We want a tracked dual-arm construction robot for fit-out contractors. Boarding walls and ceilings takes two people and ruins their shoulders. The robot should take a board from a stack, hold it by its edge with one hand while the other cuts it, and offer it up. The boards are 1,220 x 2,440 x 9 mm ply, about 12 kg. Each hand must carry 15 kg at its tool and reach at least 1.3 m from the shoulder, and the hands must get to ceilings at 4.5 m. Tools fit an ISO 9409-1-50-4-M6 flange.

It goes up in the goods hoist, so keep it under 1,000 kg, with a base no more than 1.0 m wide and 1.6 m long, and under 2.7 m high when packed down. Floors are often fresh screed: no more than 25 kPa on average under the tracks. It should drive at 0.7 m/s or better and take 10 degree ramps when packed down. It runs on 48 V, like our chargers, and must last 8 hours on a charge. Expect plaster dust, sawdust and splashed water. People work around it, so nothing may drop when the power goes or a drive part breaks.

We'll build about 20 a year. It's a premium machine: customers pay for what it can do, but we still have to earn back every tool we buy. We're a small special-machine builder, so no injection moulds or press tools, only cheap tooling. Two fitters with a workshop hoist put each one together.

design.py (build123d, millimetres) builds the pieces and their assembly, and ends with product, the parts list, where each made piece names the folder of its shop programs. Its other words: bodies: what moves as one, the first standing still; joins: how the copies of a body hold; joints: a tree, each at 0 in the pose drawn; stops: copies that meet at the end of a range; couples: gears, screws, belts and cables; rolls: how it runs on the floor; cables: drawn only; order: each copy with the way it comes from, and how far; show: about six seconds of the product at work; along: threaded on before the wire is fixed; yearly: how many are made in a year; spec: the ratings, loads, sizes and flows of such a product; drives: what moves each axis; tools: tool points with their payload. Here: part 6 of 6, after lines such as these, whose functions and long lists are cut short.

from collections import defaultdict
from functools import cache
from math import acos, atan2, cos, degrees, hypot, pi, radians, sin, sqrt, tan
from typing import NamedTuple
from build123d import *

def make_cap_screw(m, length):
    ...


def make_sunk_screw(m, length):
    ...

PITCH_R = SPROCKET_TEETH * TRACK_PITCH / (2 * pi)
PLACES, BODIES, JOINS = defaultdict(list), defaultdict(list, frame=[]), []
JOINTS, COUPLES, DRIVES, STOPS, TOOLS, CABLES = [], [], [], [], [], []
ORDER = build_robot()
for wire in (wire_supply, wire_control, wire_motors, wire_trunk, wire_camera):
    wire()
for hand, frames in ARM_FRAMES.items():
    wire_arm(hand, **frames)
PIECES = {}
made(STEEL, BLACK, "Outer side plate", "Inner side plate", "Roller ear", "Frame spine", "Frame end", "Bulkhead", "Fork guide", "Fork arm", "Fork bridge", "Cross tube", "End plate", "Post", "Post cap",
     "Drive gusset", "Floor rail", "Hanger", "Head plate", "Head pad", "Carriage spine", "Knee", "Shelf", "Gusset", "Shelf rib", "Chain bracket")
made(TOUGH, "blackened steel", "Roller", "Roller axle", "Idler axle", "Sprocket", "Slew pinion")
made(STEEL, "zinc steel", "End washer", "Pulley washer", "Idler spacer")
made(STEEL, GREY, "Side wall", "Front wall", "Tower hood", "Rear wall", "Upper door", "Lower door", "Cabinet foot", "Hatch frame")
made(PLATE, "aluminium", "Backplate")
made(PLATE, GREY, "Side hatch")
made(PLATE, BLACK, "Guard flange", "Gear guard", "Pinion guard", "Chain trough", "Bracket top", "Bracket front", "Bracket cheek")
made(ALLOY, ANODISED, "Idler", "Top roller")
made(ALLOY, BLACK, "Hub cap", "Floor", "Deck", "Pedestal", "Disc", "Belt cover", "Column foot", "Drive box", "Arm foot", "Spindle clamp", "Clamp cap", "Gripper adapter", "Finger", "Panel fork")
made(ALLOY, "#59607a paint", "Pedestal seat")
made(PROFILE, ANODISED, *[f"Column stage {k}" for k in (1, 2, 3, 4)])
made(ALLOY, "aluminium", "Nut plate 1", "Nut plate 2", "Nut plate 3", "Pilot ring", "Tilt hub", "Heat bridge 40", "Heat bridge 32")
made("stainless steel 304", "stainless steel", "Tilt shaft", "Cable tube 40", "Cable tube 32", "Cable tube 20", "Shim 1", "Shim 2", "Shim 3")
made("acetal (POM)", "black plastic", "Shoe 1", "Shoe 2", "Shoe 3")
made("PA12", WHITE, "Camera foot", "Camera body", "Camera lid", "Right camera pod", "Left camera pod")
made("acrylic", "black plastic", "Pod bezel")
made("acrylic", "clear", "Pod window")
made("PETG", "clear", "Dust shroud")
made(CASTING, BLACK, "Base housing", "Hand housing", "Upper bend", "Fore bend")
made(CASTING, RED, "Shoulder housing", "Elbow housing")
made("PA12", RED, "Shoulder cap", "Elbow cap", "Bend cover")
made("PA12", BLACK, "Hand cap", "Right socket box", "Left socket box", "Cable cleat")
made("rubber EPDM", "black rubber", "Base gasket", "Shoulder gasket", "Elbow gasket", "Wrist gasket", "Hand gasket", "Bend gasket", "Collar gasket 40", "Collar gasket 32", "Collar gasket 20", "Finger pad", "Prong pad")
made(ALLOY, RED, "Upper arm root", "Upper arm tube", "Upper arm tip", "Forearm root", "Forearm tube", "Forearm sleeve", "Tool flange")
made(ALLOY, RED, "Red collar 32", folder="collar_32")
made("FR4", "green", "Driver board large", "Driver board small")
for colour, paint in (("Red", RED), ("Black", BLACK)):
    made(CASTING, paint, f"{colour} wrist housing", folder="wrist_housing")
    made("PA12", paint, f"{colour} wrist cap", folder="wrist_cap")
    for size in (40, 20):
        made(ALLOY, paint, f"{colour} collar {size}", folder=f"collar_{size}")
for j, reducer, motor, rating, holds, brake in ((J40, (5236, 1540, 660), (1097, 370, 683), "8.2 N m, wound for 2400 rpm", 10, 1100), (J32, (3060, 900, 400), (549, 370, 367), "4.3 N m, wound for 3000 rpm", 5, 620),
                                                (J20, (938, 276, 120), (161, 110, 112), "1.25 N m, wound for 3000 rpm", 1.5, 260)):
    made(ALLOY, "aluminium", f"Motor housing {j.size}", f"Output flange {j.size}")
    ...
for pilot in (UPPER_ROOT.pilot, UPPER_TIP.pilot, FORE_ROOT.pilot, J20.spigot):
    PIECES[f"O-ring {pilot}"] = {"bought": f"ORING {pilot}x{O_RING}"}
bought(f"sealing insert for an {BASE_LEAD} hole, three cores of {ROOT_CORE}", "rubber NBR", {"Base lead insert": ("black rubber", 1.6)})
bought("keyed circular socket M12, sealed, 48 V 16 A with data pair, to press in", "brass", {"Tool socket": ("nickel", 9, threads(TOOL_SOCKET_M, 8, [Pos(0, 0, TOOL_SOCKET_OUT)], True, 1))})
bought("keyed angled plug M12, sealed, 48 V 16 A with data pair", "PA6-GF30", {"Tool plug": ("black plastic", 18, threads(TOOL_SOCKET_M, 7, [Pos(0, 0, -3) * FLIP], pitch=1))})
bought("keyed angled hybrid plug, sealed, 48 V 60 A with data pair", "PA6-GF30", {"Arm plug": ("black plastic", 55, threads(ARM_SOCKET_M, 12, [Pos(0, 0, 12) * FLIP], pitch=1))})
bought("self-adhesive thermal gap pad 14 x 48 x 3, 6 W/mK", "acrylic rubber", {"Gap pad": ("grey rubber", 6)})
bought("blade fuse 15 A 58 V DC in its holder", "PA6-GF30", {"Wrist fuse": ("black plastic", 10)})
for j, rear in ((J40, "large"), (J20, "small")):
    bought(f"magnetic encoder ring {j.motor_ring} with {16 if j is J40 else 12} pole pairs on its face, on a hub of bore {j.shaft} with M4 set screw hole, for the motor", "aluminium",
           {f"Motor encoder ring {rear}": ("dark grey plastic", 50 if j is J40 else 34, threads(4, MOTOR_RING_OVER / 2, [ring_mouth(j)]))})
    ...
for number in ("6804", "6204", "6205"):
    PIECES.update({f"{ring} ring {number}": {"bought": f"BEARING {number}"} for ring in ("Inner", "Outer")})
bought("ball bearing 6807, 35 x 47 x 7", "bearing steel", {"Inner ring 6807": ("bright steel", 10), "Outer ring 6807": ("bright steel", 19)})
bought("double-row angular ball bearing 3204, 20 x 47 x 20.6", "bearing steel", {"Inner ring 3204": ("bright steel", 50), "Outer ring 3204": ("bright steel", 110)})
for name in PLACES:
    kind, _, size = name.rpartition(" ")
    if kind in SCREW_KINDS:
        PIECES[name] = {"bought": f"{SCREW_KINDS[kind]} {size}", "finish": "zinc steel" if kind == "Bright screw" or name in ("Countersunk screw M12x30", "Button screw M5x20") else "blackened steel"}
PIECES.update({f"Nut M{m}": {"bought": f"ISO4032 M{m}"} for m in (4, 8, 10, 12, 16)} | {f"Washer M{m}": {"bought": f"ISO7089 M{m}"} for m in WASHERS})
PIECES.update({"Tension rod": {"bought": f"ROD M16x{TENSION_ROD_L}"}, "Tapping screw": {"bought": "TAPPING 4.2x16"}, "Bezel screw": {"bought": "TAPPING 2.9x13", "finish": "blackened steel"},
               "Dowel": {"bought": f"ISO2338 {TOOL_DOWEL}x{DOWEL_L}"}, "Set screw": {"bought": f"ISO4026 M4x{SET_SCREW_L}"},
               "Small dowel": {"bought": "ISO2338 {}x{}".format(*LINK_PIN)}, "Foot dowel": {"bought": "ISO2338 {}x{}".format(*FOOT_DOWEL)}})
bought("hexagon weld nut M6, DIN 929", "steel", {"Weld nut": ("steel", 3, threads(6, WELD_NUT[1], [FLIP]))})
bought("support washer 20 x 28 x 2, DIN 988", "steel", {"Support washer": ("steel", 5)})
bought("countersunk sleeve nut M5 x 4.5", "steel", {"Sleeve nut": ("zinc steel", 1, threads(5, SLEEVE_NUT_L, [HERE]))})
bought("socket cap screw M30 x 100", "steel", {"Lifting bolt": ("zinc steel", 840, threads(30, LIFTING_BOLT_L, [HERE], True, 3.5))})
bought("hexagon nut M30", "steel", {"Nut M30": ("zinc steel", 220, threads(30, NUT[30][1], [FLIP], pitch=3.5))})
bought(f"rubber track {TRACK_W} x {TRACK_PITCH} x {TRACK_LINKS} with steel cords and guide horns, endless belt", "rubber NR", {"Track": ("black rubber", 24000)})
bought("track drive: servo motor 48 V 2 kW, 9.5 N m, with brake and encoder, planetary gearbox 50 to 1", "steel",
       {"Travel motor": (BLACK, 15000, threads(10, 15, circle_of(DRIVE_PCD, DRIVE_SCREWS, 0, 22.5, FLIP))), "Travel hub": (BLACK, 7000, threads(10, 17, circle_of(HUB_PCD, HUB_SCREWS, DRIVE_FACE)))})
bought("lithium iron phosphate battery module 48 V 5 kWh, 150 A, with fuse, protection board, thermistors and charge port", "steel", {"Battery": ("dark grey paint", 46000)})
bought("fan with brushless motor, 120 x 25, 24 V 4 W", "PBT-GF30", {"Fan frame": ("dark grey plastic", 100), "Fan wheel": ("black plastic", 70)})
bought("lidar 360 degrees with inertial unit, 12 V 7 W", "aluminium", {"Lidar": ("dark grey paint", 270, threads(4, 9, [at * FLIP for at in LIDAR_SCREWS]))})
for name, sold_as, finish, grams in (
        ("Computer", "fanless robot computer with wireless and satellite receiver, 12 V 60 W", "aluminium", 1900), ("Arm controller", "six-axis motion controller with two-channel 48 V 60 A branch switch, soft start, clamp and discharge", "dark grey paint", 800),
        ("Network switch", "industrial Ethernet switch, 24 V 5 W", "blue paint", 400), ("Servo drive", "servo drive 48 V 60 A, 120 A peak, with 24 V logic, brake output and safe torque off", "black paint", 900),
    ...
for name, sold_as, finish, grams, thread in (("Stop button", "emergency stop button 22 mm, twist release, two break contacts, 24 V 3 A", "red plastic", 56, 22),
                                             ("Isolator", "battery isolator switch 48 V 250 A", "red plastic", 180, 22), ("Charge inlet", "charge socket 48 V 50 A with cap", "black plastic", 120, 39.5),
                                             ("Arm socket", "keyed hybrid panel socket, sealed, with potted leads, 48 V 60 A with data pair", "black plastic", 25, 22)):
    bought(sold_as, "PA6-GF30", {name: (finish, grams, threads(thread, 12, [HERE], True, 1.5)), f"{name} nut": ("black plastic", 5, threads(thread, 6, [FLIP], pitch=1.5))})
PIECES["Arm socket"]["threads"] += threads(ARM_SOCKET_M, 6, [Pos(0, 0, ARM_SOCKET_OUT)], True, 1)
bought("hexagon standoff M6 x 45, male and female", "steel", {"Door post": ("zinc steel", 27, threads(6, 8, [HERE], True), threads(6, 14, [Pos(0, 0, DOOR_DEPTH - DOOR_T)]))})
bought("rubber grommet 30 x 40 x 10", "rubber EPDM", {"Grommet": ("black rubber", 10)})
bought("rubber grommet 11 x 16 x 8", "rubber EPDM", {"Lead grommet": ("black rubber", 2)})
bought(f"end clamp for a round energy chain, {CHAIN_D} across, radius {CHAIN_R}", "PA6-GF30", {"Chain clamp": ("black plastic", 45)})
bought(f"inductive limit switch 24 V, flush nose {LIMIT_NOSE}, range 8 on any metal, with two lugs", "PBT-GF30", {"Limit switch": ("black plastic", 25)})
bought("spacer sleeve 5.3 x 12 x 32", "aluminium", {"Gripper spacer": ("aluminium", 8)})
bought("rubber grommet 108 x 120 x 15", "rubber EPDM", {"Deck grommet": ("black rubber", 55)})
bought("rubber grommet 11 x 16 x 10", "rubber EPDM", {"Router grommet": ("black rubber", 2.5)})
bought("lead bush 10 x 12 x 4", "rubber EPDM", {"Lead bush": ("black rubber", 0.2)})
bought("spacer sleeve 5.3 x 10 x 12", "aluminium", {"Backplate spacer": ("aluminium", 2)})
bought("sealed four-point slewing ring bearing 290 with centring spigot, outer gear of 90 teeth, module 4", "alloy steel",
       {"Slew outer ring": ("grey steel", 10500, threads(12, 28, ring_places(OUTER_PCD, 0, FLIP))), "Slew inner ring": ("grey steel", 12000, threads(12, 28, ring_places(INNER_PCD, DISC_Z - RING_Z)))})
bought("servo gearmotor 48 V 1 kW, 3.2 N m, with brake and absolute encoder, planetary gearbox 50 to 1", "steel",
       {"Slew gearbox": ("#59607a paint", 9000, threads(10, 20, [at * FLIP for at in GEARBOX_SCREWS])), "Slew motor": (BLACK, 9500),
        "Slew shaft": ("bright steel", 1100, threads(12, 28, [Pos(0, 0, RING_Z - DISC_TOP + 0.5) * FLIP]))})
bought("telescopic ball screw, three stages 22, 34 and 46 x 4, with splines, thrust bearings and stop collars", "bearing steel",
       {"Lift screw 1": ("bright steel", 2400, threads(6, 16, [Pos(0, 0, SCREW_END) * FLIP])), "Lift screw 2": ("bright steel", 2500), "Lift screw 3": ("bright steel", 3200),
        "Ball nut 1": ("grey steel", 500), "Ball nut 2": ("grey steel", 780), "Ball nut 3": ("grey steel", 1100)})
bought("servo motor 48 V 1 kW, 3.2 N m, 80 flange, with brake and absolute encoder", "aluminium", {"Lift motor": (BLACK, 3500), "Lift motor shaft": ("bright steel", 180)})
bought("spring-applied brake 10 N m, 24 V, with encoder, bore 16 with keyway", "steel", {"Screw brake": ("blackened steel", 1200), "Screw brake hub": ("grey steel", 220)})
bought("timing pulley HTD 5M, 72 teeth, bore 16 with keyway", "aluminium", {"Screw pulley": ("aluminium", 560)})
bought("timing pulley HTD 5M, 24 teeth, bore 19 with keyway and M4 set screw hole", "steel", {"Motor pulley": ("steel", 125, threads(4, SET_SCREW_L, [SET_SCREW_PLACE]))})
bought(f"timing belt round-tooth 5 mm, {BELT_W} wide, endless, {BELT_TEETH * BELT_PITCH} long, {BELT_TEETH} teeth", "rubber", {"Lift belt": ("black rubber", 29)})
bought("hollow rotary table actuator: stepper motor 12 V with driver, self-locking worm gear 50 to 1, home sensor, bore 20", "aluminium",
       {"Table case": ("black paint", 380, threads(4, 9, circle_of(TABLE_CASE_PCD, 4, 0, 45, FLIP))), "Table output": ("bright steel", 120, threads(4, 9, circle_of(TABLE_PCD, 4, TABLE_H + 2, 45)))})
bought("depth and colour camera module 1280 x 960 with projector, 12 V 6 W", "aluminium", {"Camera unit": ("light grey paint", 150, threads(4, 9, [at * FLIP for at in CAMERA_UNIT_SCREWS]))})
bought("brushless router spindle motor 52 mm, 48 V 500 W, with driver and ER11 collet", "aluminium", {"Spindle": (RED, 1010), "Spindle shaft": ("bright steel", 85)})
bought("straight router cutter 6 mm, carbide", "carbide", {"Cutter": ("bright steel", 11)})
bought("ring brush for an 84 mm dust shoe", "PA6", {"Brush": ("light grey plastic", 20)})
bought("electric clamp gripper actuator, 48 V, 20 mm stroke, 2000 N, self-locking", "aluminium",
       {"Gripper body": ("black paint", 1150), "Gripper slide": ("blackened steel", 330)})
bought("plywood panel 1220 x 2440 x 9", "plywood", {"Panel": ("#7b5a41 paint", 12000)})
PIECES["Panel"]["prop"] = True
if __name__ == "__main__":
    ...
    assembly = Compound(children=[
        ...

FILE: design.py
        *[at * make_cap_screw(4, 55) for at in PLACES["Cap screw M4x55"]],  # Cap screw M4x55
        *[at * make_cap_screw(4, 60) for at in PLACES["Cap screw M4x60"]],  # Cap screw M4x60
        *[at * make_cap_screw(5, 8) for at in PLACES["Cap screw M5x8"]],  # Cap screw M5x8
        *[at * make_cap_screw(5, 10) for at in PLACES["Cap screw M5x10"]],  # Cap screw M5x10
        *[at * make_cap_screw(5, 12) for at in PLACES["Cap screw M5x12"]],  # Cap screw M5x12
        *[at * make_cap_screw(5, 20) for at in PLACES["Cap screw M5x20"]],  # Cap screw M5x20
        *[at * make_cap_screw(5, 35) for at in PLACES["Cap screw M5x35"]],  # Cap screw M5x35
        *[at * make_cap_screw(5, 50) for at in PLACES["Cap screw M5x50"]],  # Cap screw M5x50
        *[at * make_cap_screw(6, 16) for at in PLACES["Cap screw M6x16"]],  # Cap screw M6x16
        *[at * make_cap_screw(6, 20) for at in PLACES["Cap screw M6x20"]],  # Cap screw M6x20
        *[at * make_cap_screw(6, 25) for at in PLACES["Cap screw M6x25"]],  # Cap screw M6x25
        *[at * make_cap_screw(6, 35) for at in PLACES["Cap screw M6x35"]],  # Cap screw M6x35
        *[at * make_cap_screw(6, 40) for at in PLACES["Cap screw M6x40"]],  # Cap screw M6x40
        *[at * make_cap_screw(8, 10) for at in PLACES["Cap screw M8x10"]],  # Cap screw M8x10
        *[at * make_cap_screw(8, 12) for at in PLACES["Cap screw M8x12"]],  # Cap screw M8x12
        *[at * make_cap_screw(8, 20) for at in PLACES["Cap screw M8x20"]],  # Cap screw M8x20
        *[at * make_cap_screw(10, 16) for at in PLACES["Cap screw M10x16"]],  # Cap screw M10x16
        *[at * make_cap_screw(10, 25) for at in PLACES["Cap screw M10x25"]],  # Cap screw M10x25
        *[at * make_cap_screw(10, 40) for at in PLACES["Cap screw M10x40"]],  # Cap screw M10x40
        *[at * make_cap_screw(10, 100) for at in PLACES["Cap screw M10x100"]],  # Cap screw M10x100
        *[at * make_cap_screw(12, 25) for at in PLACES["Cap screw M12x25"]],  # Cap screw M12x25
        *[at * make_cap_screw(12, 30) for at in PLACES["Cap screw M12x30"]],  # Cap screw M12x30
        *[at * make_cap_screw(12, 100) for at in PLACES["Cap screw M12x100"]],  # Cap screw M12x100
        *[at * make_sunk_screw(4, 8) for at in PLACES["Countersunk screw M4x8"]],  # Countersunk screw M4x8
        *[at * make_sunk_screw(4, 12) for at in PLACES["Countersunk screw M4x12"]],  # Countersunk screw M4x12
        *[at * make_sunk_screw(4, 35) for at in PLACES["Countersunk screw M4x35"]],  # Countersunk screw M4x35
        *[at * make_sunk_screw(5, 8) for at in PLACES["Countersunk screw M5x8"]],  # Countersunk screw M5x8
        *[at * make_sunk_screw(5, 16) for at in PLACES["Countersunk screw M5x16"]],  # Countersunk screw M5x16
        *[at * make_sunk_screw(6, 20) for at in PLACES["Countersunk screw M6x20"]],  # Countersunk screw M6x20
        *[at * make_sunk_screw(8, 20) for at in PLACES["Countersunk screw M8x20"]],  # Countersunk screw M8x20
        *[at * make_sunk_screw(8, 25) for at in PLACES["Countersunk screw M8x25"]],  # Countersunk screw M8x25
        *[at * make_sunk_screw(8, 30) for at in PLACES["Countersunk screw M8x30"]],  # Countersunk screw M8x30
        *[at * make_sunk_screw(10, 25) for at in PLACES["Countersunk screw M10x25"]],  # Countersunk screw M10x25
        *[at * make_sunk_screw(10, 30) for at in PLACES["Countersunk screw M10x30"]],  # Countersunk screw M10x30
        *[at * make_sunk_screw(10, 60) for at in PLACES["Countersunk screw M10x60"]],  # Countersunk screw M10x60
        *[at * make_sunk_screw(10, 90) for at in PLACES["Countersunk screw M10x90"]],  # Countersunk screw M10x90
        *[at * make_sunk_screw(12, 30) for at in PLACES["Countersunk screw M12x30"]],  # Countersunk screw M12x30
    ])

# ================================================================ the product
APPROACH = 400
SPROCKET_TURN = round(degrees(APPROACH / PITCH_R))

product = {
    "name": "Tracked dual-arm construction robot",
    "yearly": 20,
    "pieces": PIECES,
    "bodies": BODIES,
    "joins": JOINS,
    "joints": JOINTS,
    "stops": STOPS,
    "couples": COUPLES,
    "drives": DRIVES,
    "tools": TOOLS,
    # Rails
    #   48 V, 200 A, switched: two battery modules in parallel, main fuse, isolator, two contactors in series, busbar block with branch fuses.
    #     The first contactor and the precharge relay charge the drives' capacitors; then the second contactor closes and the relay opens.
    #     No load draws meanwhile: the drives' logic runs on 24 V, and each arm is started softly afterwards by its controller.
    #     The brake chopper holds the bus under 58 V when the motors feed back.
    #   48 V, 12 A, always on behind the isolator: control fuse, 24 V converter.
    #   24 V, 20 A: safety controller and, through it, contactor coils, precharge relay, logic of drives and arm controllers, screw brake; network switch, fans, 12 V converter.
    #   12 V, 12 A: computer, lidar (through the computer), camera units and tables (through the trunk terminal).
    # Loads
    #   Travel motors, 2 kW, 48 A, 110 A peak: servo drives 3 and 4, fused 63 A on 10 mm2; a 10 mm2 motor cable and an encoder and brake cable each through the floor.
    #   Lift and slew motors, 1 kW, 25 A, 60 A peak: servo drives 1 and 2, fused 32 A on 6 mm2; a 4 mm2 hybrid cable each up the slew axis, with brake and encoder cores.
    #   Screw brake, 1 A, and its encoder: one cable to the safety controller, which drops the brake if screw and lift motor disagree, as they do when the belt fails.
    #   Limit switches of the lift: one lead to the safety controller. Past a switch it allows a tenth of the speed toward the stop, and else drops the screw brake.
    #   Tilt sensor: one lead to the safety controller. Past a set slope it stops the slew, lets lift and arms do no more than pack down, and holds the tracks until they have.
    #   Arms, limited to 40 A each, 60 A for 2 s: arm controller, trunk terminal, a 6 mm2 hybrid cable through the chain, arm plug and socket,
    #     then plus, minus and CAN from board to board: 6 mm2 and XT60 to the elbow; behind its 15 A fuse, 2.5 mm2 and XT30 to the wrists and the tool's socket.
    #     The controller slows the joints to stay under both limits.
    #   Phase currents, rated and peak: J1 and J2 45 and 62 A, J3 28 and 45 A, J4 to J6 8 and 13 A, from the joint's own driver board,
    #     which also feeds its brake and reads its two encoder rings.
    #   Router, 10 A, and gripper, 3 A: their built-in drivers, each on a sheathed lead with a plug.
    #   Camera tables, 1 A each, with built-in drivers and home sensors, and camera units: one hybrid cable through the chain to the pan table, three hybrid leads through its bore.
    #   Fans, 0.2 A each: a two-core lead a side from the 24 V converter.
    #   Stop buttons: two channels each into the safety controller. By a lead to each, it takes safe torque off in the four drives, which drop their brakes,
    #     and opens the arms' branch switches, which discharge the arms, so that their brakes close. It drops the screw brake and both contactors, and reads their mirror contacts.
    # The cables in the slack loop bear a twist of 180 degrees a metre, and get under 100.
    "cables": CABLES,
    "order": ORDER,
    "rolls": {"along": [1, 0, 0], "wheels": []},
    "show": [
        {"move": {"roll": APPROACH, "right track": SPROCKET_TURN, "left track": SPROCKET_TURN, "camera pan": -20, "camera tilt": 20}, "seconds": 1},
        {"move": {"router": 7200, "right J1": 18, "right J6": -18, "camera pan": 5}, "seconds": 1.5, "steady": True},
        {"move": {"right J1": -25, "right J2": 55, "right J3": -15, "right J4": 40, "right J5": 45, "right J6": 60, "lift": 120}, "seconds": 1.3},
        {"move": {"lift": 560, "slew": 25, "left J2": 12, "left J3": 12, "camera pan": 35}, "seconds": 1.2},
        {"move": {"left J1": 10, "left J4": 8, "left J5": 20, "left J6": 65, "slew": 40, "camera tilt": 0}, "seconds": 1.3},
    ],
    "spec": {"grams": 800000, "volts": 48, "run_hours": 8},
}
